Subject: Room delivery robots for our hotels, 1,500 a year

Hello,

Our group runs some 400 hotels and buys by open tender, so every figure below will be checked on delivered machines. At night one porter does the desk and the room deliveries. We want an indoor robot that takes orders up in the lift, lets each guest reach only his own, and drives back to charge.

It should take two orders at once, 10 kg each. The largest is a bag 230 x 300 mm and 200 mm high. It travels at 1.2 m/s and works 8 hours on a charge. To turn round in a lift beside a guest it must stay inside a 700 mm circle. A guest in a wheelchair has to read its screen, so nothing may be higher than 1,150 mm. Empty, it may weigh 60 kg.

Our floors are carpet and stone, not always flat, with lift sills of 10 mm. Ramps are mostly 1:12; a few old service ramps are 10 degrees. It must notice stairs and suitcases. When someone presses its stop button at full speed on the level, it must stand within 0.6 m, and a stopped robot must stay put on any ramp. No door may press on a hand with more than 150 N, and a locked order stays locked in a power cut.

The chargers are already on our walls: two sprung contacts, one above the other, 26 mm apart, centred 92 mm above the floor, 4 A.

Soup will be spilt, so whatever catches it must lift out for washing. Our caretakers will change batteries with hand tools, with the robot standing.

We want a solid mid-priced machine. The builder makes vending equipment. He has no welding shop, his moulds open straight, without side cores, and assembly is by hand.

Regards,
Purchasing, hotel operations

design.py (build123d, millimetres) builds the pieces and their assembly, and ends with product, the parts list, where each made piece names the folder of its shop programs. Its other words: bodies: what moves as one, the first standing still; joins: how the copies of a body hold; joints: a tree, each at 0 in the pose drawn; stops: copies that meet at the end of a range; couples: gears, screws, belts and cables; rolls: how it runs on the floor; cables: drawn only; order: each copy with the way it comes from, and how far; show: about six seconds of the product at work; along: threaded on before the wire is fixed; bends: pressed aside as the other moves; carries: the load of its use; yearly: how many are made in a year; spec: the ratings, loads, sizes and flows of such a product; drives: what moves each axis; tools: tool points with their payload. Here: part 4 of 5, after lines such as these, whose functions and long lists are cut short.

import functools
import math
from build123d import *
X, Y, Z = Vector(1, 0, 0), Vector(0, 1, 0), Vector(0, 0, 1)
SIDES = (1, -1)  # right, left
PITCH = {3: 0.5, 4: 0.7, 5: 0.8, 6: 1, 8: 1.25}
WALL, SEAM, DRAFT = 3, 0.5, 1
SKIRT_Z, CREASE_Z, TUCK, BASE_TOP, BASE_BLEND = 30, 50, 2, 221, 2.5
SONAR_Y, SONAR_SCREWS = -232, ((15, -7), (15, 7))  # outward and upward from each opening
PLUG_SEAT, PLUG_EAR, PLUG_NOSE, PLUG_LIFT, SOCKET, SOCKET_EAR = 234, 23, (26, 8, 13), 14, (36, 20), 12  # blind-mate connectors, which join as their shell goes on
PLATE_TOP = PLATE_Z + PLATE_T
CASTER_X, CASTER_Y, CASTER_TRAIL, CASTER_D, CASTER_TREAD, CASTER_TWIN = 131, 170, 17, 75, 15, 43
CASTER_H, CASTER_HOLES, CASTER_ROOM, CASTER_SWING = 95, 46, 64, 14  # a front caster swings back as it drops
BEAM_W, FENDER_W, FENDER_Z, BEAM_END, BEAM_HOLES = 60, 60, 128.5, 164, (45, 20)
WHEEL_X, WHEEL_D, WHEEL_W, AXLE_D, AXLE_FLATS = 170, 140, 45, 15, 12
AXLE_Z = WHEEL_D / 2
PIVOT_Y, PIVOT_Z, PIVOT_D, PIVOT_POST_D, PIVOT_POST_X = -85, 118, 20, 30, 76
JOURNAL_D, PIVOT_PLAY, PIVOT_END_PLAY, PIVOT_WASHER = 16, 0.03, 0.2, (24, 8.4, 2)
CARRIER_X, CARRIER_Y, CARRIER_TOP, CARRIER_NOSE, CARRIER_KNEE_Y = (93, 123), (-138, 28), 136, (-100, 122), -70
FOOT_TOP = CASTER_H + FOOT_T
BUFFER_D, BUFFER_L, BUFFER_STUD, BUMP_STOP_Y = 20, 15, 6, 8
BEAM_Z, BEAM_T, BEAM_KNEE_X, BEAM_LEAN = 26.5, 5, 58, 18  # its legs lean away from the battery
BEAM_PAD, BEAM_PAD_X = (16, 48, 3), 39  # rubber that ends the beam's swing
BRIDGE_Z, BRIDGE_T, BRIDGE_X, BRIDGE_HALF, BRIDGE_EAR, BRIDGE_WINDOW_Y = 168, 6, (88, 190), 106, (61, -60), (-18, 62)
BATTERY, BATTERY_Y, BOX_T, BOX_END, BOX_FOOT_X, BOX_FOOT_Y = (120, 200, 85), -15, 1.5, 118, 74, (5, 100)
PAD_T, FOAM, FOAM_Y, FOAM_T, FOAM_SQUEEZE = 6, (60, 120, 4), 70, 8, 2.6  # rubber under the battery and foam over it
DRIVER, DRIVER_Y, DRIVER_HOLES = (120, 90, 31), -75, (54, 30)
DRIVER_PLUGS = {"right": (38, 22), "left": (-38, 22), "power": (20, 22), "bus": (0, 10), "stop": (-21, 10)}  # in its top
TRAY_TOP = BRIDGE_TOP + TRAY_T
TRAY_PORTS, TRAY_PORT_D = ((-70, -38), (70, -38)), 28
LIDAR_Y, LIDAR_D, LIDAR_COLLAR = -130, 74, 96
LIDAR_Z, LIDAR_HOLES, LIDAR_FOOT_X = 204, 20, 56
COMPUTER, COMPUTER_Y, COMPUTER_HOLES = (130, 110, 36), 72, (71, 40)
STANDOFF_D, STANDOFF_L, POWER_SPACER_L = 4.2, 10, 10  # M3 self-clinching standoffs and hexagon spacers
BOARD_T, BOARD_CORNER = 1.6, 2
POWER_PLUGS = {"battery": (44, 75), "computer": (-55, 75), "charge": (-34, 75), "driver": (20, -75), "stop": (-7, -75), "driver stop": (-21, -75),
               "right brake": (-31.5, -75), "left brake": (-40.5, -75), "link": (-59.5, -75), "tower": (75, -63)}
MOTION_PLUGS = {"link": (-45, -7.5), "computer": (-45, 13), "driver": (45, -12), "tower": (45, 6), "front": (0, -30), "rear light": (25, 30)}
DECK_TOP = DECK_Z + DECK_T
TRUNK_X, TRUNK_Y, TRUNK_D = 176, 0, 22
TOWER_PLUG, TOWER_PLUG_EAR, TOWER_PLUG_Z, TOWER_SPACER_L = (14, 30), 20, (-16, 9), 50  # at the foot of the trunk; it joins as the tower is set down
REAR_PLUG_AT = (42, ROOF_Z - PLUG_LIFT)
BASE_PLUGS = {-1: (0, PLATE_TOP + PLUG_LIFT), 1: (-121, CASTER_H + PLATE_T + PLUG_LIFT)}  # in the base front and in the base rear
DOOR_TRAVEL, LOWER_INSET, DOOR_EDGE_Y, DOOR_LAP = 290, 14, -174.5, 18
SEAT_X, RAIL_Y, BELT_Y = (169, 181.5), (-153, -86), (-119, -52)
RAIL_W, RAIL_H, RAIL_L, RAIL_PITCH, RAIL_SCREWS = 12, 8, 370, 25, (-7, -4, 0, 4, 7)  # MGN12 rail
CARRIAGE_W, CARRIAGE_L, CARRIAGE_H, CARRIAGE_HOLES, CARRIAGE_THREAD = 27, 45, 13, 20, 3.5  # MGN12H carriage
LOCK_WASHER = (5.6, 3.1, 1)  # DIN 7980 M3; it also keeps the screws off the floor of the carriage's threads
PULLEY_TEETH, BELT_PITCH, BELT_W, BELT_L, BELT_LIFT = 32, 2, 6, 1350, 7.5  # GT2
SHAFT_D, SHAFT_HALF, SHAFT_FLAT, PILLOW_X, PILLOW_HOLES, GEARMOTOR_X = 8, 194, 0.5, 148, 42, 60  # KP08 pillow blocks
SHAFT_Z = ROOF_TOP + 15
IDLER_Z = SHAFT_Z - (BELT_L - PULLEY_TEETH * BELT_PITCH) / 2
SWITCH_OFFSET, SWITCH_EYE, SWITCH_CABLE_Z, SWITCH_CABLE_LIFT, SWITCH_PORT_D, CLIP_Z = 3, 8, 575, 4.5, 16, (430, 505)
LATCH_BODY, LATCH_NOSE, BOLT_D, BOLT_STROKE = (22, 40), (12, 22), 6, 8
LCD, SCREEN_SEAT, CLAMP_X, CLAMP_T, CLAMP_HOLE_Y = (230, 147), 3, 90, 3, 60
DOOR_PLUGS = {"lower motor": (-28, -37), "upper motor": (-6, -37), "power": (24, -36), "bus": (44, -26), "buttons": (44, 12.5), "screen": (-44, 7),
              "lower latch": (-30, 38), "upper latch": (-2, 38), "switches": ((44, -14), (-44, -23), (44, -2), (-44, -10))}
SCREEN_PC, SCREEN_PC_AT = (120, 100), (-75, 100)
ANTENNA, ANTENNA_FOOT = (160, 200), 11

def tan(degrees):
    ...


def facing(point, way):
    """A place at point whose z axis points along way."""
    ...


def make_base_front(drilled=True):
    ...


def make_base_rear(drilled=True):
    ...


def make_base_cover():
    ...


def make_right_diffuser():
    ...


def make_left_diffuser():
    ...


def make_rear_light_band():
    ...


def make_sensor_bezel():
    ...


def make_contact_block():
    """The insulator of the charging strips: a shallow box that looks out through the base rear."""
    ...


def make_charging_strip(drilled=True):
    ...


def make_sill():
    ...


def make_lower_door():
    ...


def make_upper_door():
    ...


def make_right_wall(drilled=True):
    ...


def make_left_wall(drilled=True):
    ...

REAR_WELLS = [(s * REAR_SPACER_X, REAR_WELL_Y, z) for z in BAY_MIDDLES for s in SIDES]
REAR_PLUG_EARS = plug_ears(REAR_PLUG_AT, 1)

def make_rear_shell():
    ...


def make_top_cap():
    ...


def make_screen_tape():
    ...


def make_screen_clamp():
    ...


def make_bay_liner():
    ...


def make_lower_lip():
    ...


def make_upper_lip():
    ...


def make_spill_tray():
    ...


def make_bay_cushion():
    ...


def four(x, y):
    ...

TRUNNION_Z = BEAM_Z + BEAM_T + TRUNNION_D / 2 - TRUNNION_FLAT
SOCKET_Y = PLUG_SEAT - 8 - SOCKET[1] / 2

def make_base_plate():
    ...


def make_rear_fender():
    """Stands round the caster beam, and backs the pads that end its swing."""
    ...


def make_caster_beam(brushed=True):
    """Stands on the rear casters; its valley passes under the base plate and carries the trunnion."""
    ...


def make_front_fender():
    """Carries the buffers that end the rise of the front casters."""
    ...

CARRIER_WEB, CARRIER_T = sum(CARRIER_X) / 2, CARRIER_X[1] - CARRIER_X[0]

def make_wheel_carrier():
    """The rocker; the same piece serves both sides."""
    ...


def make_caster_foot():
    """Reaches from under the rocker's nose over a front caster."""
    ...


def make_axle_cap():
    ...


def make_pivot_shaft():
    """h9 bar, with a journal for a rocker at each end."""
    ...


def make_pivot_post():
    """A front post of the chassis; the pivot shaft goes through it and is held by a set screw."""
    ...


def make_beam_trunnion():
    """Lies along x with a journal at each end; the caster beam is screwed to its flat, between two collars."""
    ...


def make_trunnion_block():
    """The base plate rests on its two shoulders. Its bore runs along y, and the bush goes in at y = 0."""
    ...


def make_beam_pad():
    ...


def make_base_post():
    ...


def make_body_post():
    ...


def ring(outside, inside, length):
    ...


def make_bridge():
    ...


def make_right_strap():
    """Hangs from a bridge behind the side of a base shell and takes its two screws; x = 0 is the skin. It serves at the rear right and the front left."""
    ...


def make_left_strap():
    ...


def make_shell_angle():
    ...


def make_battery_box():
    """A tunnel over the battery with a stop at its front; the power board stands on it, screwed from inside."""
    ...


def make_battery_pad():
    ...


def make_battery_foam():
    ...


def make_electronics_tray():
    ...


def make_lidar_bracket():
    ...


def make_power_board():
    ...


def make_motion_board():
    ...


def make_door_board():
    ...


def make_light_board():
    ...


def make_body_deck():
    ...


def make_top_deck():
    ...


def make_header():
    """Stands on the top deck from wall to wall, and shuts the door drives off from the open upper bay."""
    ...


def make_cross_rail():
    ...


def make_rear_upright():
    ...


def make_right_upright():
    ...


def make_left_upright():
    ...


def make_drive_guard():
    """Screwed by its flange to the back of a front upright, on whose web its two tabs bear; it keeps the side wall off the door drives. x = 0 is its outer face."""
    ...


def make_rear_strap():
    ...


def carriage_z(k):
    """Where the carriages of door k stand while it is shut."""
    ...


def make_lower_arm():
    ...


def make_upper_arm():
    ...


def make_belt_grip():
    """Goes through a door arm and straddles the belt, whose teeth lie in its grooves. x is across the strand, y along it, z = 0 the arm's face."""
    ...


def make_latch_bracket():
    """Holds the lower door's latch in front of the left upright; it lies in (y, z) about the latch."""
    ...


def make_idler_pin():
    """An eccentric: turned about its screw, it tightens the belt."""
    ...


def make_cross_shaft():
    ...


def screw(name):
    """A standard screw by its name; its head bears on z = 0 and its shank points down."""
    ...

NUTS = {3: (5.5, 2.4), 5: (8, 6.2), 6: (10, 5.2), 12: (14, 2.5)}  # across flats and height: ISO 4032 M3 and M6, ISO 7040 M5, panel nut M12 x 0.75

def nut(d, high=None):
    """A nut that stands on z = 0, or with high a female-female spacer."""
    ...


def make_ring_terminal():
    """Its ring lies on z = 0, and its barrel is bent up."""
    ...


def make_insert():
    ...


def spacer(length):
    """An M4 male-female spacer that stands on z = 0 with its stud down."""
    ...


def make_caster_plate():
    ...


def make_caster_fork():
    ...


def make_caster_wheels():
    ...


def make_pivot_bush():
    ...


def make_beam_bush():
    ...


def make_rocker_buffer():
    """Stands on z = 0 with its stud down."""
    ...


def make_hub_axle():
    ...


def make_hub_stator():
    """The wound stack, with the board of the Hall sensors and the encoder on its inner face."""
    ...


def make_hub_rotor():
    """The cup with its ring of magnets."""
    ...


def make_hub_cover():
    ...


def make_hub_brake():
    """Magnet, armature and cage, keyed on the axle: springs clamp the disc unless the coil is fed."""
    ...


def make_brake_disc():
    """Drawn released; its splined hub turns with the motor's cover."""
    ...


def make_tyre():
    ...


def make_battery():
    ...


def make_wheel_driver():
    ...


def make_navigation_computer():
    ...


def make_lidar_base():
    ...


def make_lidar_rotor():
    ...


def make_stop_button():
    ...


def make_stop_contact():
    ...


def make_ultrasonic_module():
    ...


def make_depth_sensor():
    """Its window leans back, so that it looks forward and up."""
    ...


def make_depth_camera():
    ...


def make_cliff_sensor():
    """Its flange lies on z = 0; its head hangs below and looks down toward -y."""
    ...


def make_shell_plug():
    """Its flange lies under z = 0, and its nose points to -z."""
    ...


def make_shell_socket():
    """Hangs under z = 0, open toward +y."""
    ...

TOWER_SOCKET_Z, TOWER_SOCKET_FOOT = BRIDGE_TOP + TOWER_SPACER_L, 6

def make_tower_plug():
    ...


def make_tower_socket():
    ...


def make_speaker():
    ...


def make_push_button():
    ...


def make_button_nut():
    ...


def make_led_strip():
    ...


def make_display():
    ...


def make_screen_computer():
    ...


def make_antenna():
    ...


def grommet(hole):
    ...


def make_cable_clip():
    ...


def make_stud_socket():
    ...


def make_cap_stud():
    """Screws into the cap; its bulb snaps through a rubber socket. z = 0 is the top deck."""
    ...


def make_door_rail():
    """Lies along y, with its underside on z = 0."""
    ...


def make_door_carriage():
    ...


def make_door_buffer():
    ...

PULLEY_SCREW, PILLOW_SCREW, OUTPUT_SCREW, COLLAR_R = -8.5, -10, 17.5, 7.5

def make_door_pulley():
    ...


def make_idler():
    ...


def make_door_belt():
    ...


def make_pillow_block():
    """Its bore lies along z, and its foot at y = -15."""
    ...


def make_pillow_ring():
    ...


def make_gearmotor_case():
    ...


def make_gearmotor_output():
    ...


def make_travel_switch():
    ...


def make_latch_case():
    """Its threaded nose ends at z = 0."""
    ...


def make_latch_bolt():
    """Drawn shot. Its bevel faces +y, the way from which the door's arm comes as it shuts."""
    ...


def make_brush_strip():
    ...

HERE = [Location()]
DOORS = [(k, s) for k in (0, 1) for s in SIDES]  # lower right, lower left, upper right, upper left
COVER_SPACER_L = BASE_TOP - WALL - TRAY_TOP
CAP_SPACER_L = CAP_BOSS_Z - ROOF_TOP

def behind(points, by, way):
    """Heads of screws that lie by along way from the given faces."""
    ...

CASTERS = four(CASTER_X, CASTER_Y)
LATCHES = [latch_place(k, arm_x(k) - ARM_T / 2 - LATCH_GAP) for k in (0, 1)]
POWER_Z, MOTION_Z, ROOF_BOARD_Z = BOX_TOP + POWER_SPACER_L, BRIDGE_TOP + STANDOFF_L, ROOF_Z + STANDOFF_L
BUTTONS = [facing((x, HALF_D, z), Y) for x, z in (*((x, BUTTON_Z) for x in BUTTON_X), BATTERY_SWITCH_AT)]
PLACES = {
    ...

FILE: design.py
    "Release button": BUTTONS[2:3],
    "Rear plug": [facing((REAR_PLUG_AT[0], PLUG_SEAT, REAR_PLUG_AT[1]), Y)],
    "Rear plug screw": behind(REAR_PLUG_EARS, 2, -Y),
    "Button nut": BUTTONS,
    "Rear shell screw": behind(REAR_WELLS, WALL, Y),
}

# Machine screws and set screws without a lock washer or a lock nut have a locking patch on their thread, which their names leave out
SCREWS = {
    "Caster screw": "ISO7380 M5x20", "Beam screw": "ISO7380 M4x8", "Foot screw": "ISO7380 M5x16", "Axle screw": "ISO7380 M5x16",
    "Base post screw": "ISO7380 M8x20", "Body post screw": "ISO7380 M8x20", "Side strap screw": "ISO7380 M4x8", "Driver screw": "ISO7380 M4x8",
    "Box screw": "ISO7380 M4x6", "Board screw": "ISO7380 M3x6", "Computer screw": "ISO7380 M4x8", "Lidar screw": "ISO7380 M3x6",
    "Lidar bracket screw": "ISO7380 M4x6", "Cover screw": "ISO7380 M4x10", "Pivot screw": "ISO7380 M8x16", "Angle foot screw": "ISO7380 M4x6",
    "Light board screw": "TAPPING 2.9x9.5", "Ultrasonic screw": "TAPPING 2.9x9.5", "Contact block screw": "TAPPING 2.9x9.5", "Strip screw": "ISO10642 M3x12",
    "Camera screw": "TAPPING 2.9x9.5", "Base side screw": "ISO10642 M3x6", "Sill screw": "TAPPING 3.5x13", "Upright screw": "ISO7380 M5x16",
    "Front cross rail screw": "ISO7380 M5x16", "Rear cross rail screw": "ISO7380 M5x30", "Rear strap screw": "TAPPING 3.5x19", "Rail screw": "ISO4762 M3x8",
    "Buffer screw": "ISO7380 M3x14", "Switch screw": "ISO7380 M3x10", "Idler screw": "ISO7380 M4x20", "Pillow screw": "ISO7380 M4x10",
    "Gearmotor screw": "ISO4762 M3x35", "Set screw": "ISO4026 M3x4", "Lug screw": "TAPPING 2.9x19", "Carriage screw": "ISO7380 M3x10",
    "Grip screw": "ISO7380 M3x8", "Liner screw": "TAPPING 3.5x13", "Wall screw": "ISO10642 M4x8", "Tab screw": "TAPPING 3.5x19",
    "Clamp screw": "ISO7380 M3x6", "Cap screw": "ISO7380 M4x10", "Speaker screw": "TAPPING 2.9x9.5", "Rear shell screw": "ISO7380 M4x10",
    "Spacer screw": "ISO7380 M3x6", "Wall boss screw": "TAPPING 3.5x9.5", "Cliff sensor screw": "ISO7380 M3x6", "Header screw": "ISO7380 M4x6",
    "Rear socket screw": "ISO7380 M3x8", "Rear plug screw": "TAPPING 2.9x9.5", "Base socket screw": "ISO7380 M3x8", "Base plug screw": "TAPPING 2.9x9.5",
    "Tower socket screw": "ISO7380 M4x8", "Tower plug screw": "ISO7380 M3x6", "Pivot set screw": "ISO4026 M5x6", "Front side screw": "ISO10642 M3x6",
    "Depth sensor screw": "TAPPING 2.9x9.5", "Latch screw": "ISO7380 M4x8", "Guard screw": "ISO7380 M3x6", "Trunnion screw": "ISO7380 M5x16", "Block screw": "ISO7380 M5x16",
}


def placed(name, shape=None):
    """Every copy of a piece; a screw needs no shape."""
    shape = screw(SCREWS[name]) if shape is None else shape
    return [place * shape for place in PLACES.get(name, HERE)]


if __name__ == "__main__":
    assembly = Compound(children=[
        *placed("Base plate", make_base_plate()),  # Base plate
        *placed("Battery box", make_battery_box()),  # Battery box
        *placed("Electronics tray", make_electronics_tray()),  # Electronics tray
        *placed("Lidar bracket", make_lidar_bracket()),  # Lidar bracket
        *placed("Base front", make_base_front()),  # Base front
        *placed("Right diffuser", make_right_diffuser()),  # Right diffuser
        *placed("Left diffuser", make_left_diffuser()),  # Left diffuser
        *placed("Base cover", make_base_cover()),  # Base cover
        *placed("Rear light band", make_rear_light_band()),  # Rear light band
        *placed("Base rear", make_base_rear()),  # Base rear
        *placed("Body deck", make_body_deck()),  # Body deck
        *placed("Sill", make_sill()),  # Sill
        *placed("Right upright", make_right_upright()),  # Right upright
        *placed("Left upright", make_left_upright()),  # Left upright
        *placed("Top deck", make_top_deck()),  # Top deck
        *placed("Header", make_header()),  # Header
        *placed("Lower door", make_lower_door()),  # Lower door
        *placed("Upper door", make_upper_door()),  # Upper door
        *placed("Right wall", make_right_wall()),  # Right wall
        *placed("Left wall", make_left_wall()),  # Left wall
        *placed("Top cap", make_top_cap()),  # Top cap
        *placed("Rear shell", make_rear_shell()),  # Rear shell
        *placed("Caster beam", make_caster_beam()),  # Caster beam
        *placed("Beam trunnion", make_beam_trunnion()),  # Beam trunnion
        *placed("Trunnion block", make_trunnion_block()),  # Trunnion block
        *placed("Beam bush", make_beam_bush()),  # Beam bush
        *placed("Beam pad", make_beam_pad()),  # Beam pad
        *placed("Rear fender", make_rear_fender()),  # Rear fender
        *placed("Front fender", make_front_fender()),  # Front fender
        *placed("Caster plate", make_caster_plate()),  # Caster plate
        *placed("Caster fork", make_caster_fork()),  # Caster fork
        *placed("Caster wheels", make_caster_wheels()),  # Caster wheels
        *placed("Pivot post", make_pivot_post()),  # Pivot post
        *placed("Pivot shaft", make_pivot_shaft()),  # Pivot shaft
        *placed("Pivot bush", make_pivot_bush()),  # Pivot bush
        *placed("Pivot washer", ring(*PIVOT_WASHER)),  # Pivot washer
        *placed("Drop buffer", make_rocker_buffer()),  # Drop buffer
        *placed("Bump stop", make_rocker_buffer()),  # Bump stop
        *placed("Wheel carrier", make_wheel_carrier()),  # Wheel carrier
        *placed("Caster foot", make_caster_foot()),  # Caster foot
        *placed("Axle cap", make_axle_cap()),  # Axle cap
        *placed("Hub axle", make_hub_axle()),  # Hub axle
        *placed("Hub stator", make_hub_stator()),  # Hub stator
        *placed("Hub rotor", make_hub_rotor()),  # Hub rotor
        *placed("Hub cover", make_hub_cover()),  # Hub cover
        *placed("Hub brake", make_hub_brake()),  # Hub brake
        *placed("Brake disc", make_brake_disc()),  # Brake disc
        *placed("Tyre", make_tyre()),  # Tyre
        *placed("Hub bearing inner ring", ring(20.4, AXLE_D, 9)),  # Hub bearing inner ring
        *placed("Hub bearing outer ring", ring(32, 20.5, 9)),  # Hub bearing outer ring
        *placed("Base post", make_base_post()),  # Base post
        *placed("Bridge", make_bridge()),  # Bridge
        *placed("Body post", make_body_post()),  # Body post
        *placed("Right strap", make_right_strap()),  # Right strap
        *placed("Left strap", make_left_strap()),  # Left strap
        *placed("Wheel driver", make_wheel_driver()),  # Wheel driver
        *placed("Battery pad", make_battery_pad()),  # Battery pad
        *placed("Battery", make_battery()),  # Battery
        *placed("Battery foam", make_battery_foam()),  # Battery foam
        *placed("Power spacer", nut(3, POWER_SPACER_L)),  # Power spacer
        *placed("Standoff", ring(STANDOFF_D, 3, STANDOFF_L)),  # Standoff
        *placed("Power board", make_power_board()),  # Power board
        *placed("Motion board", make_motion_board()),  # Motion board
        *placed("Navigation computer", make_navigation_computer()),  # Navigation computer
        *placed("Lidar base", make_lidar_base()),  # Lidar base
        *placed("Lidar rotor", make_lidar_rotor()),  # Lidar rotor
        *placed("Cover spacer", spacer(COVER_SPACER_L)),  # Cover spacer
        *placed("Shell angle", make_shell_angle()),  # Shell angle
        *placed("Light board", make_light_board()),  # Light board
        *placed("Sensor bezel", make_sensor_bezel()),  # Sensor bezel
        *placed("Ultrasonic module", make_ultrasonic_module()),  # Ultrasonic module
        *placed("Depth sensor", make_depth_sensor()),  # Depth sensor
        *placed("Stop button", make_stop_button()),  # Stop button
        *placed("Stop contact", make_stop_contact()),  # Stop contact
        *placed("Rear LED strip", make_led_strip()),  # Rear LED strip
        *placed("Contact block", make_contact_block()),  # Contact block
        *placed("Charging strip", make_charging_strip()),  # Charging strip
        *placed("Strip nut", nut(3)),  # Strip nut
        *placed("Ring terminal", make_ring_terminal()),  # Ring terminal
        *placed("Depth camera", make_depth_camera()),  # Depth camera
        *placed("Battery switch", make_push_button()),  # Battery switch
        *placed("Cliff sensor", make_cliff_sensor()),  # Cliff sensor
        *placed("Rear upright", make_rear_upright()),  # Rear upright
        *placed("Cross rail", make_cross_rail()),  # Cross rail
        *placed("Rear strap", make_rear_strap()),  # Rear strap
        *placed("Grommet", grommet(TRUNK_D)),  # Grommet
        *placed("Tray grommet", grommet(TRAY_PORT_D)),  # Tray grommet
        *placed("Switch grommet", grommet(SWITCH_PORT_D)),  # Switch grommet
        *placed("Cable clip", make_cable_clip()),  # Cable clip
        *placed("Door rail", make_door_rail()),  # Door rail
        *placed("Door carriage", make_door_carriage()),  # Door carriage
        *placed("Door buffer", make_door_buffer()),  # Door buffer
        *placed("Travel switch", make_travel_switch()),  # Travel switch
        *placed("Latch case", make_latch_case()),  # Latch case
        *placed("Latch bolt", make_latch_bolt()),  # Latch bolt
        *placed("Latch nut", nut(12)),  # Latch nut
        *placed("Latch bracket", make_latch_bracket()),  # Latch bracket
        *placed("Drive guard", make_drive_guard()),  # Drive guard
        *placed("Idler", make_idler()),  # Idler
        *placed("Idler pin", make_idler_pin()),  # Idler pin
        *placed("Door belt", make_door_belt()),  # Door belt
        *placed("Door pulley", make_door_pulley()),  # Door pulley
        *placed("Pillow block", make_pillow_block()),  # Pillow block
        *placed("Pillow ring", make_pillow_ring()),  # Pillow ring
        *placed("Gearmotor case", make_gearmotor_case()),  # Gearmotor case
        *placed("Gearmotor output", make_gearmotor_output()),  # Gearmotor output
        *placed("Cross shaft", make_cross_shaft()),  # Cross shaft
        *placed("Lower arm", make_lower_arm()),  # Lower arm
        *placed("Upper arm", make_upper_arm()),  # Upper arm
        *placed("Belt grip", make_belt_grip()),  # Belt grip
        *placed("Door board", make_door_board()),  # Door board
        *placed("Screen computer", make_screen_computer()),  # Screen computer
        *placed("Antenna", make_antenna()),  # Antenna
        *placed("Stud socket", make_stud_socket()),  # Stud socket
        *placed("Bay liner", make_bay_liner()),  # Bay liner
        *placed("Lower lip", make_lower_lip()),  # Lower lip
        *placed("Upper lip", make_upper_lip()),  # Upper lip
        *placed("Spill tray", make_spill_tray()),  # Spill tray
        *placed("Bay cushion", make_bay_cushion()),  # Bay cushion
        *placed("Brush strip", make_brush_strip()),  # Brush strip
        *placed("Screen tape", make_screen_tape()),  # Screen tape
        *placed("Display", make_display()),  # Display
        *placed("Screen clamp", make_screen_clamp()),  # Screen clamp
        *placed("Cap insert", make_insert()),  # Cap insert
        *placed("Cap stud", make_cap_stud()),  # Cap stud
        *placed("Long spacer", spacer(CAP_SPACER_L)),  # Long spacer
        *placed("Speaker", make_speaker()),  # Speaker
        *placed("Power button", make_push_button()),  # Power button
        *placed("Call button", make_push_button()),  # Call button
        *placed("Release button", make_push_button()),  # Release button
        *placed("Button nut", make_button_nut()),  # Button nut
        *placed("Rear socket", make_shell_socket()),  # Rear socket
        *placed("Rear plug", make_shell_plug()),  # Rear plug
        *placed("Base socket", make_shell_socket()),  # Base socket
        *placed("Base plug", make_shell_plug()),  # Base plug
        *placed("Tower socket", make_tower_socket()),  # Tower socket
        *placed("Tower plug", make_tower_plug()),  # Tower plug
        *placed("Antenna nut", nut(6)),  # Antenna nut
        *placed("Caster nut", nut(5)),  # Caster nut
        *placed("Lock washer", ring(*LOCK_WASHER)),  # Lock washer
        *placed("Caster screw"),  # Caster screw
        *placed("Beam screw"),  # Beam screw
        *placed("Foot screw"),  # Foot screw
        *placed("Pivot screw"),  # Pivot screw
        *placed("Pivot set screw"),  # Pivot set screw
        *placed("Axle screw"),  # Axle screw
        *placed("Base post screw"),  # Base post screw
        *placed("Body post screw"),  # Body post screw
        *placed("Side strap screw"),  # Side strap screw
        *placed("Driver screw"),  # Driver screw
        *placed("Box screw"),  # Box screw
        *placed("Board screw"),  # Board screw
        *placed("Computer screw"),  # Computer screw
        *placed("Lidar screw"),  # Lidar screw
        *placed("Lidar bracket screw"),  # Lidar bracket screw
        *placed("Cover screw"),  # Cover screw
        *placed("Angle foot screw"),  # Angle foot screw
        *placed("Light board screw"),  # Light board screw
        *placed("Ultrasonic screw"),  # Ultrasonic screw
        *placed("Contact block screw"),  # Contact block screw
        *placed("Strip screw"),  # Strip screw
        *placed("Camera screw"),  # Camera screw
        *placed("Base side screw"),  # Base side screw
        *placed("Sill screw"),  # Sill screw
        *placed("Upright screw"),  # Upright screw
        *placed("Front cross rail screw"),  # Front cross rail screw
        *placed("Rear cross rail screw"),  # Rear cross rail screw
        *placed("Rear strap screw"),  # Rear strap screw
        *placed("Rail screw"),  # Rail screw
        *placed("Buffer screw"),  # Buffer screw
        *placed("Switch screw"),  # Switch screw
        *placed("Idler screw"),  # Idler screw
        *placed("Pillow screw"),  # Pillow screw
        *placed("Gearmotor screw"),  # Gearmotor screw
        *placed("Set screw"),  # Set screw
        *placed("Lug screw"),  # Lug screw
        *placed("Carriage screw"),  # Carriage screw
        *placed("Grip screw"),  # Grip screw
        *placed("Liner screw"),  # Liner screw
        *placed("Wall screw"),  # Wall screw
        *placed("Tab screw"),  # Tab screw
        *placed("Clamp screw"),  # Clamp screw
        *placed("Cap screw"),  # Cap screw
        *placed("Speaker screw"),  # Speaker screw
        *placed("Rear shell screw"),  # Rear shell screw
        *placed("Spacer screw"),  # Spacer screw
        *placed("Wall boss screw"),  # Wall boss screw
        *placed("Cliff sensor screw"),  # Cliff sensor screw
        *placed("Header screw"),  # Header screw
        *placed("Rear socket screw"),  # Rear socket screw
        *placed("Rear plug screw"),  # Rear plug screw
        *placed("Base socket screw"),  # Base socket screw
        *placed("Base plug screw"),  # Base plug screw
        *placed("Tower socket screw"),  # Tower socket screw
        *placed("Tower plug screw"),  # Tower plug screw
        *placed("Front side screw"),  # Front side screw
        *placed("Depth sensor screw"),  # Depth sensor screw
        *placed("Latch screw"),  # Latch screw
        *placed("Guard screw"),  # Guard screw
        *placed("Trunnion screw"),  # Trunnion screw
        *placed("Block screw"),  # Block screw
    ])

# ---------------------------------------------------------------- Product


def copies(name, *numbers):
    """Names of the numbered copies of a piece, or of all."""
    return [f"{name}-{n}" for n in numbers or range(1, len(PLACES.get(name, HERE)) + 1)]


def share(name, part, parts):
    """One of several equal runs of a piece's copies."""
    every = copies(name)
    return every[len(every) * part // parts:len(every) * (part + 1) // parts]


def place_of(copy):
    name, _, number = copy.rpartition("-")
    return PLACES.get(name, HERE)[int(number) - 1]


def beside(s, *names):
    """The copies that lie on side s."""
    return [c for name in names for c in copies(name) if s * place_of(c).position.X > 0]


def put(names, way=None, travel=None):
    names = [names] if isinstance(names, str) and names[0] == "@" else copies(names) if isinstance(names, str) else names
    return {"put": names, "from": list(Vector(way)), "travel": travel} if way is not None else {"put": names}


def along_axis(names, travel=40, sign=1):
    """Steps that bring each copy in along its own z axis."""
    ways = {}
    for c in copies(names) if isinstance(names, str) else names:
        ways.setdefault(tuple(round(v * sign, 4) + 0.0 for v in Plane(place_of(c)).z_dir), []).append(c)
    return [put(some, way, travel) for way, some in ways.items()]


def group(name, steps, way, travel):
    return [{"group": name, "steps": steps}, put("@" + name, way, travel)]


def made(material, finish, folder=None, **more):
    return {"material": material, "finish": finish, "folder": folder, **more}


def bought(name, material, finish, grams, **more):
    return {"bought": name, "material": material, "finish": finish, "grams": grams, **more}


def thread(d, start, end, male=False, pitch=None):
    return {"male": male, "d": d, "pitch": pitch or PITCH[d], "from": list(start), "to": list(end)}


def spacer_threads(length):
    return [thread(4, (0, 0, 0), (0, 0, -6), True), thread(4, (0, 0, length), (0, 0, length - 10))]


WHITE, BLACK, OPAL = "white plastic", "black plastic", "#dcecff plastic"
STEEL, SHEET, ALLOY, EXTRUDED, TURNED = "mild steel S235", "steel DC01", "aluminium 5052-H32", "aluminium 6063-T6", "free-cutting steel 11SMnPb30"
STRONG, GALVANISED = "structural steel S355", "galvanised steel DX51D"
BUTTON_THREAD = [thread(12, (0, 0, 0), (0, 0, -12), True, 0.75)]
HUB = "hub motor 5.5 inch 24 V 150 W, 5 N m, with Hall sensors, 1024-line encoder and a spring-applied 5 N m brake, 24 V 6 W"
CASTER = "twin-wheel swivel castor 75 mm, 500 N"
LATCH = "shot-bolt solenoid 12 V 6 W, locked by its spring, 6 mm bevelled bolt, 8 mm stroke, with bolt switch"
BUFFER = "rubber buffer 20 x 15 with M5 x 6 stud"

BUFFER_THREAD = [thread(5, (0, 0, 0), (0, 0, -BUFFER_STUD), True)]
SOCKET_THREADS = [thread(3, (s * SOCKET_EAR, 0, 0), (s * SOCKET_EAR, 0, -6)) for s in SIDES]
LIDAR = "lidar scanner with brushless motor, 5 V 2.5 W, 25 m, 10 Hz"
GUIDE = "linear guide MGN12H 370"
PILLOW = "pillow block bearing KP08"
GEARMOTOR = "worm gear motor 24 V 10 W, 50:1, self-locking, with encoder, and a 0.8 N m slip clutch on its 8 mm hollow output"

PIECES = {
    "Base front": made("PC-ABS", WHITE),
    "Base rear": made("PC-ABS", WHITE),
    "Base cover": made("PC-ABS", "#b9bcc2 plastic"),
    "Right diffuser": made("PC", OPAL),
    "Left diffuser": made("PC", OPAL),
    "Rear light band": made("PC", "#9fb0dc plastic"),
    "Sensor bezel": made("ABS", BLACK),
    "Contact block": made("PA6-GF30 V0", BLACK),
    "Charging strip": made("brass C260", "nickel"),
    "Sill": made("ABS", WHITE),
    "Lower door": made("ABS", WHITE),
    "Upper door": made("ABS", WHITE),
    "Right wall": made("ABS", WHITE),
    "Left wall": made("ABS", WHITE),
    "Rear shell": made("ABS", WHITE),
    "Top cap": made("PC-ABS", WHITE),
    "Screen tape": made("foam", "black foam"),
    "Screen clamp": made(ALLOY, "aluminium"),
    "Bay liner": made("ABS", "light grey plastic"),
    "Lower lip": made("ABS", "light grey plastic"),
    "Upper lip": made("ABS", "light grey plastic"),
    "Spill tray": made("PP", "grey plastic"),
    "Bay cushion": made("foam", "dark grey foam"),
    "Base plate": made(STEEL, "black paint"),
    "Caster beam": made(STRONG, "black paint"),
    "Beam trunnion": made("steel C45", "blackened steel"),
    "Trunnion block": made("aluminium 6061-T6", "aluminium"),
    "Beam pad": made("rubber EPDM", "black rubber"),
    "Rear fender": made(STRONG, "black paint"),
    "Front fender": made(STRONG, "black paint"),
    "Wheel carrier": made("aluminium 6061-T6", "aluminium"),
    "Axle cap": made(STRONG, "zinc steel"),
    "Caster foot": made(STRONG, "zinc steel"),
    "Pivot shaft": made("steel C45", "blackened steel"),
    "Pivot post": made("aluminium 6061-T6", "aluminium"),
    "Base post": made(TURNED, "zinc steel"),
    "Body post": made(TURNED, "zinc steel"),
    "Bridge": made(ALLOY, "aluminium"),
    "Right strap": made(SHEET, "zinc steel"),
    "Left strap": made(SHEET, "zinc steel"),
    "Shell angle": made(STRONG, "zinc steel"),
    "Battery box": made(GALVANISED, "zinc steel"),
    "Battery pad": made("rubber EPDM", "black rubber"),
    "Battery foam": made("foam", "dark grey foam"),
    "Electronics tray": made(ALLOY, "aluminium"),
    "Lidar bracket": made(ALLOY, "aluminium"),
    "Power board": made("FR4", "green"),
    "Motion board": made("FR4", "green"),
    "Door board": made("FR4", "green"),
    "Light board": made("FR4", "white"),
    "Body deck": made(ALLOY, "aluminium"),
    "Top deck": made(ALLOY, "aluminium"),
    "Header": made(ALLOY, "aluminium"),
    "Right upright": made(EXTRUDED, "black anodised aluminium"),
    "Left upright": made(EXTRUDED, "black anodised aluminium"),
    "Rear upright": made(EXTRUDED, "aluminium"),
    "Cross rail": made(EXTRUDED, "aluminium"),
    "Rear strap": made(ALLOY, "aluminium"),
    "Lower arm": made(ALLOY, "black anodised aluminium"),
    "Upper arm": made(ALLOY, "black anodised aluminium"),
    "Belt grip": made("acetal (POM)", BLACK),
    "Latch bracket": made(STEEL, "zinc steel"),
    "Drive guard": made(GALVANISED, "zinc steel"),
    "Idler pin": made(TURNED, "blackened steel"),
    "Cross shaft": made("stainless steel 303", "stainless steel"),
    "Caster plate": bought(CASTER, "steel", "zinc steel", 170),
    "Caster fork": bought(CASTER, "aluminium", "dark grey paint", 150),
    "Caster wheels": bought(CASTER, "polyurethane", "grey plastic", 160),
    "Hub axle": bought(HUB, "steel", "steel", 130),
    "Hub stator": bought(HUB, "copper", "copper", 1000),  # steel laminations with copper coils
    "Hub rotor": bought(HUB, "steel", "aluminium", 620),
    "Hub cover": bought(HUB, "aluminium", "aluminium", 100),
    "Hub brake": bought(HUB, "steel", "blackened steel", 560),
    "Brake disc": bought(HUB, "steel", "steel", 50),
    "Tyre": bought(HUB, "rubber", "black rubber", 240),
    "Hub bearing inner ring": bought(HUB, "steel", "steel", 10),
    "Hub bearing outer ring": bought(HUB, "steel", "steel", 22),
    "Pivot bush": bought("flanged plain bush 16 x 18 x 12, PTFE-lined", "bronze", "bronze", 6),
    "Beam bush": bought("flanged plain bush 8 x 10 x 9.5, PTFE-lined", "bronze", "bronze", 3),
    "Pivot washer": bought("large washer ISO 7093 M8", "steel", "zinc steel", 6),
    "Drop buffer": bought(BUFFER, "rubber", "black rubber", 10, threads=BUFFER_THREAD),
    "Bump stop": bought(BUFFER, "rubber", "black rubber", 10, threads=BUFFER_THREAD),
    "Wheel driver": bought("dual hub motor driver 24 V, 15 A rated and 30 A peak a channel, CAN, with quick-stop input and dynamic brake", "aluminium", "black paint", 430),
    "Battery": bought("lithium battery pack 25.2 V 25 Ah with protection board, thermistor and switch input", "plastic", "blue plastic", 3500),
    "Navigation computer": bought("fanless navigation computer 12 V 15 W", "aluminium", "dark grey paint", 560),
    "Lidar base": bought(LIDAR, "plastic", BLACK, 120, threads=[thread(3, (x, y, 0), (x, y, 6)) for x, y in four(LIDAR_HOLES, LIDAR_HOLES)]),
    "Lidar rotor": bought(LIDAR, "plastic", BLACK, 70),
    "Ultrasonic module": bought("ultrasonic range sensor with one transducer, 5 V 15 mA", "plastic", "dark grey plastic", 6),
    "Depth sensor": bought("time-of-flight depth sensor, 8 x 8 zones over 60 deg, 4 m, 12 V 40 mA, CAN", "plastic", "dark grey plastic", 6),
    "Depth camera": bought("depth camera 5 V 2 W, USB", "plastic", BLACK, 35),
    "Cliff sensor": bought("time-of-flight range sensor, 8 x 8 zones over 45 deg, 4 m, 12 V 40 mA, CAN", "plastic", BLACK, 8),
    "Stop button": bought("emergency stop mushroom head 22 mm, latching, turn to release", "plastic", "#d3202c plastic", 18, threads=[thread(22, (0, 0, 0), (0, 0, -14), True, 1)]),
    "Stop contact": bought("stop switch contact block 2 NC 24 V 6 A, with panel nut", "plastic", "dark grey plastic", 25, threads=[thread(22, (0, 0, -WALL), (0, 0, -WALL - 12), False, 1)]),
    "Rear LED strip": bought("LED strip 12 V 2 W blue, 290 mm, self-adhesive", "plastic", "blue plastic", 6),
    "Cover spacer": bought("hexagon spacer M4 x 40, male-female", "brass", "brass", 13, threads=spacer_threads(COVER_SPACER_L)),
    "Long spacer": bought("hexagon spacer M4 x 50, male-female", "brass", "brass", 17, threads=spacer_threads(CAP_SPACER_L)),
    "Grommet": bought("cable grommet for a 22 mm hole", "rubber", "black rubber", 2),
    "Tray grommet": bought("cable grommet for a 28 mm hole", "rubber", "black rubber", 2),
    "Switch grommet": bought("cable grommet for a 16 mm hole", "rubber", "black rubber", 1),
    "Cable clip": bought("self-adhesive clip for a 3 mm cable", "plastic", BLACK, 1),
    "Power spacer": bought("hexagon spacer M3 x 10, female-female", "brass", "brass", 2, threads=[thread(3, (0, 0, 0), (0, 0, POWER_SPACER_L))]),
    "Ring terminal": bought("ring terminal M3 for 1.5 mm2, bent", "copper", "tin", 1),
    "Lock washer": bought("lock washer DIN 7980 M3", "steel", "zinc steel", 0.1),
    "Door rail": bought(GUIDE, "steel", "steel", 240),
    "Door carriage": bought(GUIDE, "steel", "steel", 54, threads=[thread(3, (x, y, CARRIAGE_H), (x, y, CARRIAGE_H - CARRIAGE_THREAD)) for x, y in four(CARRIAGE_HOLES / 2, CARRIAGE_HOLES / 2)]),
    "Door buffer": bought("screw-on buffer 15 x 4.5 with steel washer", "rubber", "black rubber", 1),
    "Travel switch": bought("inductive proximity sensor 10 to 30 V 10 mA, factor 1: 4 mm range on aluminium too", "plastic", "orange plastic", 5),
    "Latch case": bought(LATCH, "steel", "zinc steel", 105, threads=[thread(12, (0, 0, 0), (0, 0, -LATCH_NOSE[1]), True, 0.75)]),
    "Latch bolt": bought(LATCH, "stainless steel", "stainless steel", 17),
    "Latch nut": bought("panel nut M12 x 0.75", "brass", "nickel", 1, threads=[thread(12, (0, 0, 0), (0, 0, NUTS[12][1]), False, 0.75)]),
    "Idler": bought("GT2 idler pulley 32 teeth, 10 mm plain bore", "acetal", BLACK, 5),
    "Door pulley": bought("GT2 pulley 32 teeth, 8 mm bore", "aluminium", "aluminium", 10, threads=[thread(3, (0, COLLAR_R, PULLEY_SCREW), (0, SHAFT_D / 2, PULLEY_SCREW))]),
    "Door belt": bought("GT2 timing belt 1350 x 6", "rubber", "black rubber", 12),
    "Pillow block": bought(PILLOW, "zinc", "zinc", 35),
    "Pillow ring": bought(PILLOW, "steel", "steel", 12, threads=[thread(3, (0, COLLAR_R, PILLOW_SCREW), (0, SHAFT_D / 2, PILLOW_SCREW))]),
    "Gearmotor case": bought(GEARMOTOR, "steel", "zinc steel", 230),
    "Gearmotor output": bought(GEARMOTOR, "steel", "steel", 42, threads=[thread(3, (OUTPUT_SCREW, 0, COLLAR_R), (OUTPUT_SCREW, 0, SHAFT_D / 2))]),
    "Brush strip": bought("self-adhesive brush seal 5 x 15, 288 long", "felt", "black felt", 5, flexible=True),
    "Screen computer": bought("Android board 12 V 8 W with 4G, Wi-Fi and amplifier", "FR4", "#1d4f91 plastic", 130),
    "Antenna": bought("stub antenna, M6 foot", "plastic", BLACK, 10, threads=[thread(6, (0, 0, 0), (0, 0, -ANTENNA_FOOT), True)]),
    "Display": bought("touch display 10.1 inch 12 V 4 W", "glass", "#14171a plastic", 480, threads=[thread(3, (x, y, -6), (x, y, -2)) for x, y in four(CLAMP_X, CLAMP_HOLE_Y)]),
    "Stud socket": bought("socket grommet for a 7 mm ball stud", "rubber", "black rubber", 1),
    "Cap stud": bought("ball stud M4 x 50", "steel", "zinc steel", 18, threads=[thread(4, (0, 0, CAP_SPACER_L), (0, 0, CAP_SPACER_L + 6), True)]),
    "Speaker": bought("loudspeaker 50 mm 4 ohm 3 W", "steel", BLACK, 45),
    "Power button": bought("push button switch 12 mm, latching, 24 V 2 A", "stainless steel", "stainless steel", 8, threads=BUTTON_THREAD),
    "Call button": bought("push button switch 12 mm, momentary, 24 V 2 A", "stainless steel", "stainless steel", 8, threads=BUTTON_THREAD),
    "Release button": bought("push button switch 12 mm, momentary, 24 V 2 A", "stainless steel", "stainless steel", 8, threads=BUTTON_THREAD),
    "Battery switch": bought("push button switch 12 mm, latching, 24 V 2 A", "stainless steel", "stainless steel", 8, threads=BUTTON_THREAD),
    "Rear socket": bought("blind-mate connector socket, 8 poles 2 A", "plastic", BLACK, 12, threads=SOCKET_THREADS),
    "Rear plug": bought("blind-mate connector plug, floating, 8 poles 2 A", "plastic", BLACK, 9),
    "Base socket": bought("blind-mate connector socket, 16 poles 5 A", "plastic", BLACK, 14, threads=SOCKET_THREADS),
    "Base plug": bought("blind-mate connector plug, floating, 16 poles 5 A", "plastic", BLACK, 11),
    "Tower socket": bought("blind-mate panel connector socket, 20 poles 5 A", "plastic", BLACK, 12),
    "Tower plug": bought("blind-mate panel connector plug, floating, 20 poles 5 A", "plastic", BLACK, 14),
    "Button nut": bought("panel nut M12 x 0.75", "brass", "nickel", 1, threads=[thread(12, (0, 0, -WALL), (0, 0, -WALL - 2.5), False, 0.75)]),
    "Standoff": {"bought": "STANDOFF M3x10"},
    "Cap insert": {"bought": "INSERT M4x8"},
    "Strip nut": {"bought": "ISO4032 M3"},
    "Antenna nut": {"bought": "ISO4032 M6"},
    "Caster nut": {"bought": "ISO7040 M5"},
    **{name: {"bought": size} for name, size in SCREWS.items()},
    "Base side screw": {"bought": SCREWS["Base side screw"], "finish": "blackened steel"},
    "Front side screw": {"bought": SCREWS["Front side screw"], "finish": "white paint"},
}
for piece, entry in PIECES.items():
    if "folder" in entry:
        entry["folder"] = piece.lower().replace(" ", "_")

SIDE_NAMES = {1: "right", -1: "left"}
CASTER_NAMES = ("front right", "front left", "rear right", "rear left")
DOOR_NAMES = ("lower", "upper")
HUB_FIXED, HUB_TURNING = ("Hub axle", "Hub stator", "Hub brake", "Hub bearing inner ring"), ("Hub rotor", "Hub cover", "Brake disc", "Tyre", "Hub bearing outer ring")
MM_A_DEGREE = PULLEY_TEETH * BELT_PITCH / 360
bodies, joints, stops, couples, drives = {"frame": []}, [], [], [], []


def rocker_swing(y, face, stop):
    """Degrees until the rocker's face at the height face meets a buffer that hangs at y from the height stop."""
    reach, high = abs(y - PIVOT_Y) + BUFFER_D / 2, stop - BUFFER_L - PIVOT_Z
    return round(math.degrees(math.atan2(high, reach) - math.asin((face - PIVOT_Z) / math.hypot(high, reach))), 1)


RISE, DROP = rocker_swing(BUMP_STOP_Y, CARRIER_TOP, BRIDGE_Z), rocker_swing(-CASTER_Y, FOOT_TOP, FENDER_Z)  # of the drive wheel; the foot of a 10 degree ramp takes 7 degrees

for n, s in enumerate(SIDES, 1):
    carrier, wheel = f"{SIDE_NAMES[s]} suspension", f"{SIDE_NAMES[s]} wheel"
    bodies[carrier] = [*(f"{p}-{n}" for p in ("Wheel carrier", "Caster foot", "Caster plate")), *share("Caster screw", n - 1, 4), *share("Caster nut", n - 1, 4),
                       *beside(s, "Pivot bush", "Foot screw", "Axle cap", "Axle screw", *HUB_FIXED)]
    bodies[wheel] = beside(s, *HUB_TURNING)
    # The robot's weight keeps both wheels of a rocker on the floor, and it swings only as the floor does
    joints += [{"name": carrier, "type": "hinge", "on": "frame", "moves": carrier, "at": [s * CARRIER_WEB, PIVOT_Y, PIVOT_Z], "axis": [-1, 0, 0], "range": [-RISE, DROP], "holds_by": "load"},
               {"name": wheel, "type": "hinge", "on": carrier, "moves": wheel, "at": [s * WHEEL_X, 0, AXLE_Z], "axis": [1, 0, 0]}]
    stops += [{"joint": carrier, "at": DROP, "between": [f"Caster foot-{n}", f"Drop buffer-{n}"]}, {"joint": carrier, "at": -RISE, "between": [f"Wheel carrier-{n}", f"Bump stop-{n}"]}]
    # The controller speeds up and slows down at 1.5 m/s2 at most (0.5 on a ramp), the stop button's braking included
    drives.append({"joint": wheel, "by": [f"Hub stator-{n}", f"Hub rotor-{n}"], "rated": 5, "peak": 9, "speed": 984, "brake": True})

WALK = round(math.degrees(math.atan2(PLATE_TOP - PAD_T - BEAM_Z - BEAM_T, BEAM_PAD_X + BEAM_PAD[0] / 2)), 2)  # each way, until the beam meets a pad
bodies["rear suspension"] = ["Caster beam-1", "Beam trunnion-1", *copies("Trunnion screw"), *(c for p in ("Caster plate", "Caster screw", "Caster nut") for c in share(p, 1, 2))]
# The robot's weight keeps both rear casters on the floor, and the beam swings only as the floor does
joints.append({"name": "rear suspension", "type": "hinge", "on": "frame", "moves": "rear suspension", "at": [0, CASTER_Y, TRUNNION_Z], "axis": [0, -1, 0], "range": [-WALK, WALK], "holds_by": "load"})
stops += [{"joint": "rear suspension", "at": s * WALK, "between": ["Caster beam-1", f"Beam pad-{n}"]} for n, s in enumerate(SIDES, 1)]

for n, ((x, y), name) in enumerate(zip(CASTERS, CASTER_NAMES), 1):
    holder = f"{SIDE_NAMES[SIDES[n - 1]]} suspension" if y < 0 else "rear suspension"
    bodies[f"{name} swivel"], bodies[f"{name} caster"] = [f"Caster fork-{n}"], [f"Caster wheels-{n}"]
    joints += [{"name": f"{name} swivel", "type": "hinge", "on": holder, "moves": f"{name} swivel", "at": [x, y, CASTER_H - 15], "axis": [0, 0, 1]},
               {"name": f"{name} caster", "type": "hinge", "on": f"{name} swivel", "moves": f"{name} caster", "at": [x, y - CASTER_TRAIL, CASTER_D / 2], "axis": [1, 0, 0]}]

for k, name in enumerate(DOOR_NAMES):
    leaf, shaft, latch, travel = f"{name} door", f"{name} shaft", f"{name} latch", [-k * DOOR_TRAVEL, (1 - k) * DOOR_TRAVEL]
    bodies[leaf] = [f"{name.title()} door-1", *copies(f"{name.title()} arm"), *(c for p in ("Lug screw", "Door carriage", "Lock washer", "Carriage screw", "Belt grip", "Grip screw") for c in share(p, k, 2))]
    bodies[shaft] = [c for p in ("Cross shaft", "Gearmotor output", "Pillow ring", "Door pulley", "Set screw") for c in share(p, k, 2)]
    bodies[latch], drawn = [f"Latch bolt-{k + 1}"], {latch: BOLT_STROKE}
    joints += [{"name": leaf, "type": "slide", "on": "frame", "moves": leaf, "at": [SEAT_X[k] + RAIL_H / 2, RAIL_Y[k], carriage_z(k)], "axis": [0, 0, 1], "range": travel, "after": drawn},
               {"name": shaft, "type": "hinge", "on": "frame", "moves": shaft, "at": [0, BELT_Y[k], SHAFT_Z], "axis": [-1, 0, 0], "range": [v / MM_A_DEGREE for v in travel], "after": drawn},
               {"name": latch, "type": "slide", "on": "frame", "moves": latch, "at": list(LATCHES[k].position), "axis": [1, 0, 0], "range": [0, BOLT_STROKE]}]
    stops += [{"joint": latch, "at": at, "between": [f"Latch bolt-{k + 1}", f"Latch case-{k + 1}"]} for at in (0, BOLT_STROKE)]
    # The bolt locks the shut door without power, and is drawn only while the door runs
    drives.append({"joint": latch, "by": [f"Latch case-{k + 1}", f"Latch bolt-{k + 1}"], "rated": 3, "peak": 5, "speed": 160})
    stops += [{"joint": leaf, "at": at, "between": [f"Door carriage-{2 * k + 1}", f"Door buffer-{4 * k + 1 + e}"]} for e, at in enumerate(travel)]
    couples.append({"follows": leaf, "drive": shaft, "ratio": MM_A_DEGREE, "between": [f"Belt grip-{2 * k + 1}", f"Door pulley-{2 * k + 1}"], "belt": f"Door belt-{2 * k + 1}"})
    # The peak is what the bridge's current limit lets through: 60 N at the door's edge. The door reverses when its encoder slows.
    # With or without power the clutch slips at 80 N, so a hand can push back a door that is not yet shut and latched.
    drives.append({"joint": shaft, "by": [f"Gearmotor case-{k + 1}", f"Gearmotor output-{k + 1}"], "rated": 0.4, "peak": 0.6, "speed": 560})
    for n, s in enumerate(SIDES, 2 * k + 1):
        idler = f"{name} {SIDE_NAMES[s]} idler"
        bodies[idler] = [f"Idler-{n}"]
        joints.append({"name": idler, "type": "hinge", "on": "frame", "moves": idler, "at": [s * (SEAT_X[k] + BELT_LIFT), BELT_Y[k], IDLER_Z], "axis": [-1, 0, 0]})
        couples.append({"follows": idler, "drive": shaft, "between": [f"Idler-{n}", f"Door pulley-{n}"], "belt": f"Door belt-{n}"})

bodies["lidar"] = ["Lidar rotor-1"]
joints.append({"name": "lidar", "type": "hinge", "on": "frame", "moves": "lidar", "at": [0, LIDAR_Y, BASE_TOP], "axis": [0, 0, 1]})
drives.append({"joint": "lidar", "by": ["Lidar base-1", "Lidar rotor-1"], "rated": 0.005, "peak": 0.015, "speed": 3600})

joins = [
    *([c, f"Wheel carrier-{n}", "press"] for n, s in enumerate(SIDES, 1) for c in beside(s, "Pivot bush")),
    *([f"Beam bush-{n}", f"Trunnion block-{n}", "press"] for n in (1, 2)),
    *([c, "Rear fender-1", "glue"] for c in copies("Beam pad")),  # contact adhesive on primer; the windows of the base plate keep them in place
    *([c, sheet, "press"] for k, sheet in enumerate(("Electronics tray-1", "Top deck-1", "Top deck-1")) for c in share("Standoff", k, 3)),  # clinched
    *([c, "Base front-1", "glue"] for c in ("Right diffuser-1", "Left diffuser-1")),
    *([c, "Base front-1", "glue"] for c in copies("Sensor bezel")),
    *([c, "Base cover-1", "glue"] for c in ("Rear light band-1", "Rear LED strip-1")),
    ["Battery pad-1", "Base plate-1", "glue"], ["Battery foam-1", "Battery-1", "glue"],
    *([c, "Left upright-1", "glue"] for c in copies("Cable clip")),
    # Grommets and stud sockets hold by a lip behind the sheet
    *([c, "Electronics tray-1", "press"] for c in copies("Tray grommet")),
    *([c, f"{SIDE_NAMES[s].title()} upright-1", "press"] for s in SIDES for c in beside(s, "Switch grommet")),
    *([c, "Top deck-1", "press"] for c in copies("Grommet") + copies("Stud socket")),
    *([c, "Top cap-1", "press"] for c in copies("Cap insert")),  # knurled and melted in
    *([f"Cap stud-{n}", f"Stud socket-{n}", "snap"] for n in (1, 2)),
    ["Screen tape-1", "Top cap-1", "glue"], ["Screen tape-1", "Display-1", "glue"],
    ["Brush strip-1", "Right wall-1", "glue"], ["Brush strip-2", "Left wall-1", "glue"],
    ["Lower lip-1", "Bay liner-1", "glue"], ["Upper lip-1", "Bay liner-2", "glue"],
    *([f"Spill tray-{n}", f"Bay liner-{n}", "rests"] for n in (1, 2)),
    *([f"Bay cushion-{n}", f"Spill tray-{n}", "rests"] for n in (1, 2)),
]


def caster_steps(n):
    nuts = share("Caster nut", n - 1, 4)
    return [put([f"Caster {p}-{n}" for p in ("plate", "fork", "wheels")], -Z, 100),
            *(put([c for c in nuts if e * (place_of(c).position.X - CASTERS[n - 1][0]) > 0], e * X, 12) for e in SIDES), *along_axis(share("Caster screw", n - 1, 4))]


def rocker_steps(n, s):
    return [*group(f"{SIDE_NAMES[s]} rocker", [
        put([f"Wheel carrier-{n}"]), *along_axis(beside(s, "Pivot bush")), put([f"Caster foot-{n}"], -Z, 50), *along_axis(beside(s, "Foot screw")), *caster_steps(n),
        put(beside(s, *HUB_FIXED, *HUB_TURNING), -Z, 100), *along_axis(beside(s, "Axle cap")), *along_axis(beside(s, "Axle screw"))], s * X, 140),
        *along_axis(beside(s, "Pivot washer")), *along_axis(beside(s, "Pivot screw"))]


def beam_steps():
    """The blocks are slid onto the journals, and go up into the base plate's window with the beam."""
    blocks = [step for n, e in enumerate(SIDES, 1) for step in group(f"trunnion block {n}", [put([f"Trunnion block-{n}"]), *along_axis([f"Beam bush-{n}"])], e * Y, 30)]
    return [*group("caster beam", [put("Caster beam"), put("Beam trunnion", Z, 80), *along_axis("Trunnion screw"), *caster_steps(3), *caster_steps(4), *blocks], -Z, 120),
            *along_axis("Block screw")]


def bridge_steps(n):
    return group(f"bridge {n}", [put([f"Bridge-{n}"]), *along_axis([f"Bump stop-{n}"]), *along_axis(copies("Body post", n, n + 2)), *along_axis(copies("Body post screw", n, n + 2))], Z, 60)


def latch_steps(k):
    """The inner nut sets how far the nose stands out."""
    return [*group(f"{DOOR_NAMES[k]} latch", [put([f"Latch case-{k + 1}", f"Latch bolt-{k + 1}"]), *along_axis([f"Latch nut-{2 * k + 1}"])], X, 40), *along_axis([f"Latch nut-{2 * k + 2}"])]


def plug_steps(n, end):
    return [put([f"Base plug-{n}"], -end * Y, 40), *along_axis(share("Base plug screw", n - 1, 2))]


def shaft_steps(k):
    return [put([f"Gearmotor case-{k + 1}", f"Gearmotor output-{k + 1}"], Z, 50), *along_axis(share("Gearmotor screw", k, 2)),
            *(put([f"Pillow block-{n}", f"Pillow ring-{n}"], Z, 50) for n in (2 * k + 1, 2 * k + 2)), *along_axis(share("Pillow screw", k, 2)),
            put([f"Cross shaft-{k + 1}"], X, 400), *along_axis(share("Door pulley", k, 2), 50), *along_axis(share("Set screw", k, 2))]


def door_steps(k, name):
    return [*group(f"{name} door", [put(f"{name.title()} door"), put(f"{name.title()} arm", Y, 60), *along_axis(share("Lug screw", k, 2))], -Y, 220),
            *(step for piece in ("Lock washer", "Carriage screw", "Belt grip", "Grip screw") for step in along_axis(share(piece, k, 2)))]


def wall_steps(n, s):
    numbers = (2 * n - 1, 2 * n)
    return [*group(f"{SIDE_NAMES[s]} wall", [put(f"{SIDE_NAMES[s].title()} wall"), put([f"Brush strip-{n}"], Y, 30), put(copies("Shell angle", *numbers), -s * X, 40),
                                             *along_axis(beside(s, "Wall boss screw"))], s * X, 80),
            *along_axis(copies("Angle foot screw", *numbers) + beside(s, "Wall screw", "Tab screw"))]


# Service: the battery switch in the base rear makes the pack dead. Four side screws free each base shell, which unplugs itself as it comes off.
# Behind the base rear stand the fuses, the battery's plug and the battery; behind the base front, driver, casters and wheels. With the battery out, four screws in its tunnel free the power board.
# Four screws under the bridges free the whole tower, which unplugs itself as it is lifted. So does the rear shell; the cap follows, and opens the door drives; side walls and guards open belts, rails and latches.
# A lock nut on a caster's plate is started from the side. Each belt grip is pushed on with its screws loose, and is screwed tight with its door shut.
order = [
    put("Base plate"), put("Wheel driver", Z, 60), *along_axis("Driver screw"), put(["Base socket-1"], Z, 30), *along_axis(share("Base socket screw", 0, 2)),
    *group("front fender", [put("Front fender"), *along_axis("Drop buffer")], Z, 100),
    *group("rear fender", [put("Rear fender"), put(["Base socket-2"], Z, 30), *along_axis(share("Base socket screw", 1, 2))], Z, 100),
    *along_axis("Beam screw"), *along_axis("Beam pad"), *beam_steps(),
    *along_axis("Pivot post"), *along_axis("Base post"), put("Pivot shaft", X, 260), *along_axis(share("Base post screw", 0, 2)), *along_axis("Pivot set screw"),
    *rocker_steps(1, 1), *rocker_steps(2, -1), *bridge_steps(1), *bridge_steps(2),
    put(copies("Right strap") + copies("Left strap"), Z, 140), *along_axis("Side strap screw"),
    *along_axis(copies("Long spacer", 7, 8)), *along_axis("Tower socket"), *along_axis("Tower socket screw"),
    *(put([c], Z, 220) for c in ("Battery pad-1", "Battery-1", "Battery foam-1")),
    *group("battery box", [put("Battery box"), *along_axis("Power spacer"), *along_axis("Spacer screw")], Z, 220), *along_axis("Box screw"),
    put(["Shell angle-5"], Z, 100), *along_axis(["Angle foot screw-5"]), put("Power board", Z, 120), *along_axis(share("Board screw", 0, 4)),
    *group("tray", [
        put("Electronics tray"), put(share("Standoff", 0, 3), -Z, 20), *along_axis("Tray grommet"), put("Motion board", Z, 30), *along_axis(share("Board screw", 1, 4)),
        put("Navigation computer", Z, 40), *along_axis("Computer screw"), *along_axis("Cover spacer"),
        *group("lidar", [put("Lidar bracket"), put(["Lidar base-1", "Lidar rotor-1"], Z, 30), *along_axis("Lidar screw")], Z, 50), *along_axis("Lidar bracket screw")], Z, 90),
    *along_axis(share("Base post screw", 1, 2)),
    *group("base cover", [put("Base cover"), put("Rear LED strip", Y, 40), put("Rear light band", -Z, 40)], Z, 70), *along_axis("Cover screw"),
    *group("body frame", [
        put("Body deck"), *along_axis("Tower plug"), *along_axis("Tower plug screw"), *along_axis("Cliff sensor"), *along_axis("Cliff sensor screw"), put("Sill", Z, 30), *along_axis("Sill screw"),
        put(["Right upright-1", "Left upright-1", *copies("Rear upright")], Z, 30), *along_axis(share("Upright screw", 0, 2)),
        put(share("Cross rail", 0, 2), Z, 660), put(share("Cross rail", 1, 2), Y, 80), *along_axis("Front cross rail screw"), *along_axis("Rear cross rail screw"),
        *along_axis("Rear strap"), *along_axis("Rear strap screw"),
        *(put([f"Door rail-{n}", f"Door carriage-{n}"], s * X, 50) for n, (_, s) in enumerate(DOORS, 1)),
        *(step for piece in ("Rail screw", "Door buffer", "Buffer screw", "Travel switch", "Switch screw", "Switch grommet", "Cable clip", "Idler", "Idler pin", "Idler screw")
          for step in along_axis(piece)),
        *along_axis("Latch bracket"), *along_axis("Latch screw"), *latch_steps(0), *latch_steps(1),
        *group("top deck", [
            put("Top deck"), put(copies("Standoff")[4:], -Z, 20), put(copies("Grommet") + copies("Stud socket"), Z, 20), *shaft_steps(0), *shaft_steps(1),
            put(["Door board-1", "Screen computer-1"], Z, 30), *along_axis(share("Board screw", 1, 2)), *along_axis("Antenna"), *along_axis("Antenna nut"),
            put("Header", Z, 60), *along_axis("Header screw"), put("Rear socket", -Z, 30), *along_axis("Rear socket screw")], Z, 40),
        *along_axis(share("Upright screw", 1, 2)), {"put": copies("Door belt"), "in_place": "wound"}], Z, 60),  # endless belts, slipped on from the side
    {"put": share("Body post screw", 1, 2), "path": [[0, 0, 70], [0, -400, 0]]},
    *(put([c], -Y, 430) for c in copies("Bay liner")), *along_axis("Liner screw"),
    *({"put": copies(piece), "path": [[0, 0, 60], [0, -420, 0]]} for piece in ("Lower lip", "Upper lip", "Spill tray", "Bay cushion")),
    *door_steps(0, "lower"), *door_steps(1, "upper"),
    *(put([f"Drive guard-{n}"], s * X, 60) for n, s in enumerate(SIDES, 1)), *along_axis("Guard screw"), *wall_steps(1, 1), *wall_steps(2, -1),
    *group("cap", [
        put("Top cap"), *along_axis("Cap insert"), *along_axis("Screen tape"), *along_axis("Display"), *along_axis("Screen clamp", 80, -1), *along_axis("Clamp screw"),
        *along_axis(["Stop button-2"], 50), *along_axis(["Stop contact-2"], 40, -1),
        put("Cap stud", -Z, 30), *along_axis(copies("Long spacer", 1, 2))], Z, 90),
    *along_axis("Cap screw"), *along_axis(copies("Long spacer", 3, 4, 5, 6)),
    *group("rear shell", [put("Rear shell"), put("Speaker", -Y, 40), *along_axis("Speaker screw"), put(["Power button-1", "Call button-1", "Release button-1"], Y, 40),
                          *along_axis(copies("Button nut", 1, 2, 3), 30, -1), put("Rear plug", -Y, 40), *along_axis("Rear plug screw")], Y, 110), *along_axis("Rear shell screw"),
    *group("base front", [
        put("Base front"), put(["Right diffuser-1", "Left diffuser-1"], -Y, 70), *along_axis("Sensor bezel"), put("Light board", Y, 60), *along_axis("Light board screw"),
        put(["Ultrasonic module-1", "Depth sensor-1"], Y, 40), *along_axis(copies("Ultrasonic screw") + copies("Depth sensor screw")),
        put(["Stop button-1"], -Y, 50), put(["Stop contact-1"], Y, 40), *plug_steps(1, -1)], -Y, 260),
    *along_axis("Front side screw"),
    *group("base rear", [
        put("Base rear"),
        *group("contacts", [put("Contact block"), *along_axis("Charging strip"), *along_axis("Strip screw"), *along_axis(share("Strip nut", 0, 2), 20, -1),
                            *along_axis("Ring terminal"), *along_axis(share("Strip nut", 1, 2), 20, -1)], -Y, 40),
        *along_axis("Contact block screw"), put("Depth camera", -Y, 40), *along_axis("Camera screw"),
        *along_axis("Battery switch"), *along_axis(["Button nut-4"], 30, -1), *plug_steps(2, 1)], Y, 260),
    *along_axis("Base side screw"),
]


def cable(d, colour, *corners, first="frame"):
    """Straight runs from corner to corner, joined by bends of 3.5 diameters; first is the body that holds its start."""
    points = [Vector(p) for p in corners]
    ways = [(b - a).normalized() for a, b in zip(points, points[1:])]
    through = [(points[0], ways[0])]
    for corner, u, v in zip(points[1:], ways, ways[1:]):
        lead = 3.5 * d * tan(u.get_angle(v) / 2)
        through += [(corner - u * lead, u), (corner + v * lead, v)]
    through.append((points[-1], ways[-1]))
    return {"d": d, "finish": f"{colour} rubber", "through": [["frame" if k else first, list(p), list(way)] for k, (p, way) in enumerate(through)]}


def twin(*corners):
    """A red and a black wire side by side."""
    return [cable(1.5, colour, *(Vector(p) + Vector(1, 0.6, 0.6) * s for p in corners)) for s, colour in zip(SIDES, ("red", "black"))]


def socket(board, plug, high):
    return (PLACES[board][0] * Pos(*plug, BOARD_T + high)).position


def arch(d, colour, start, end, z):
    """From one upright socket over to another."""
    a, b = Vector(start), Vector(end)
    return cable(d, colour, a, (a.X, a.Y, z), (b.X, b.Y, z), b)


def down_to(end, z):
    """The corners from the height z down into an upright socket."""
    return [(Vector(end).X, Vector(end).Y, z), end]


def up_the_trunk(spot, z, end):
    """The corners from the foot of the tower's trunk to an upright socket on the top deck."""
    return [(*spot, z), *down_to(end, z)]


power = {name: socket("Power board", plug, 4) for name, plug in POWER_PLUGS.items()}
motion = {name: socket("Motion board", plug, 3) for name, plug in MOTION_PLUGS.items()}
driver = {name: Vector(x, DRIVER_Y + y, PLATE_TOP + DRIVER[2] + 4) for name, (x, y) in DRIVER_PLUGS.items()}
doors = {name: socket("Door board", plug, {"power": 9, "bus": 6, "buttons": 6}.get(name, 7)) for name, plug in DOOR_PLUGS.items() if name != "switches"}
LOW_RUN, HIGH_RUN, COMPUTER_RUN = power["battery"].Z, motion["link"].Z, TRAY_TOP + 20  # heights of the sockets
COMPUTER_SIDE, COMPUTER_BACK = COMPUTER_HOLES[0] - 2, COMPUTER_Y + COMPUTER[1] / 2 + 4
BATTERY_BACK, SOCKET_BACK, PLUG_Y = BATTERY_Y + BATTERY[1] + 4, SOCKET_Y - SOCKET[1] / 2, PLUG_SEAT - 1
FRONT_RUN, (REAR_X, REAR_RUN) = BASE_PLUGS[-1][1], BASE_PLUGS[1]
FRONT_TOP, REAR_TOP, SENSOR_BACK = FRONT_RUN + 7, REAR_RUN + 7, SONAR_Y + BOARD_T + 6  # where leads leave the base's connectors, and the front sensors
TOWER_FOOT, TRUNK_FOOT = TOWER_SOCKET_Z - TOWER_SOCKET_FOOT, DECK_TOP + TOWER_PLUG_Z[1]
REAR_RISE_Y, CLIFF_RUN = power["computer"].Y + 15, DECK_TOP + 4.5  # where leads climb behind the power board; the height of the cliff sensors' sockets
PLUG_IN = 3  # how far a lead goes into a socket at a board's edge
REAR_SOCKET_SIDE, REAR_PLUG_FOOT = REAR_PLUG_AT[0] - SOCKET[0] / 2, REAR_PLUG_AT[1] - 7
LATCH_BACKS = [(place * Pos(0, 0, -LATCH_NOSE[1] - LATCH_BODY[1])).position for place in LATCHES]
TRUNK = {name: (TRUNK_X + x, TRUNK_Y + y) for name, (x, y) in {"power": (-3.5, -2), "bus": (3, -5), "network": (4, 2.5), "stop": (-0.5, -7), 0: (-3.5, 5), 1: (0, 7)}.items()}
SCREEN_ROWS, SCREEN_ROW_Z = (SCREEN_PC_AT[1] - 45, SCREEN_PC_AT[1] + 45), ROOF_BOARD_Z + 10
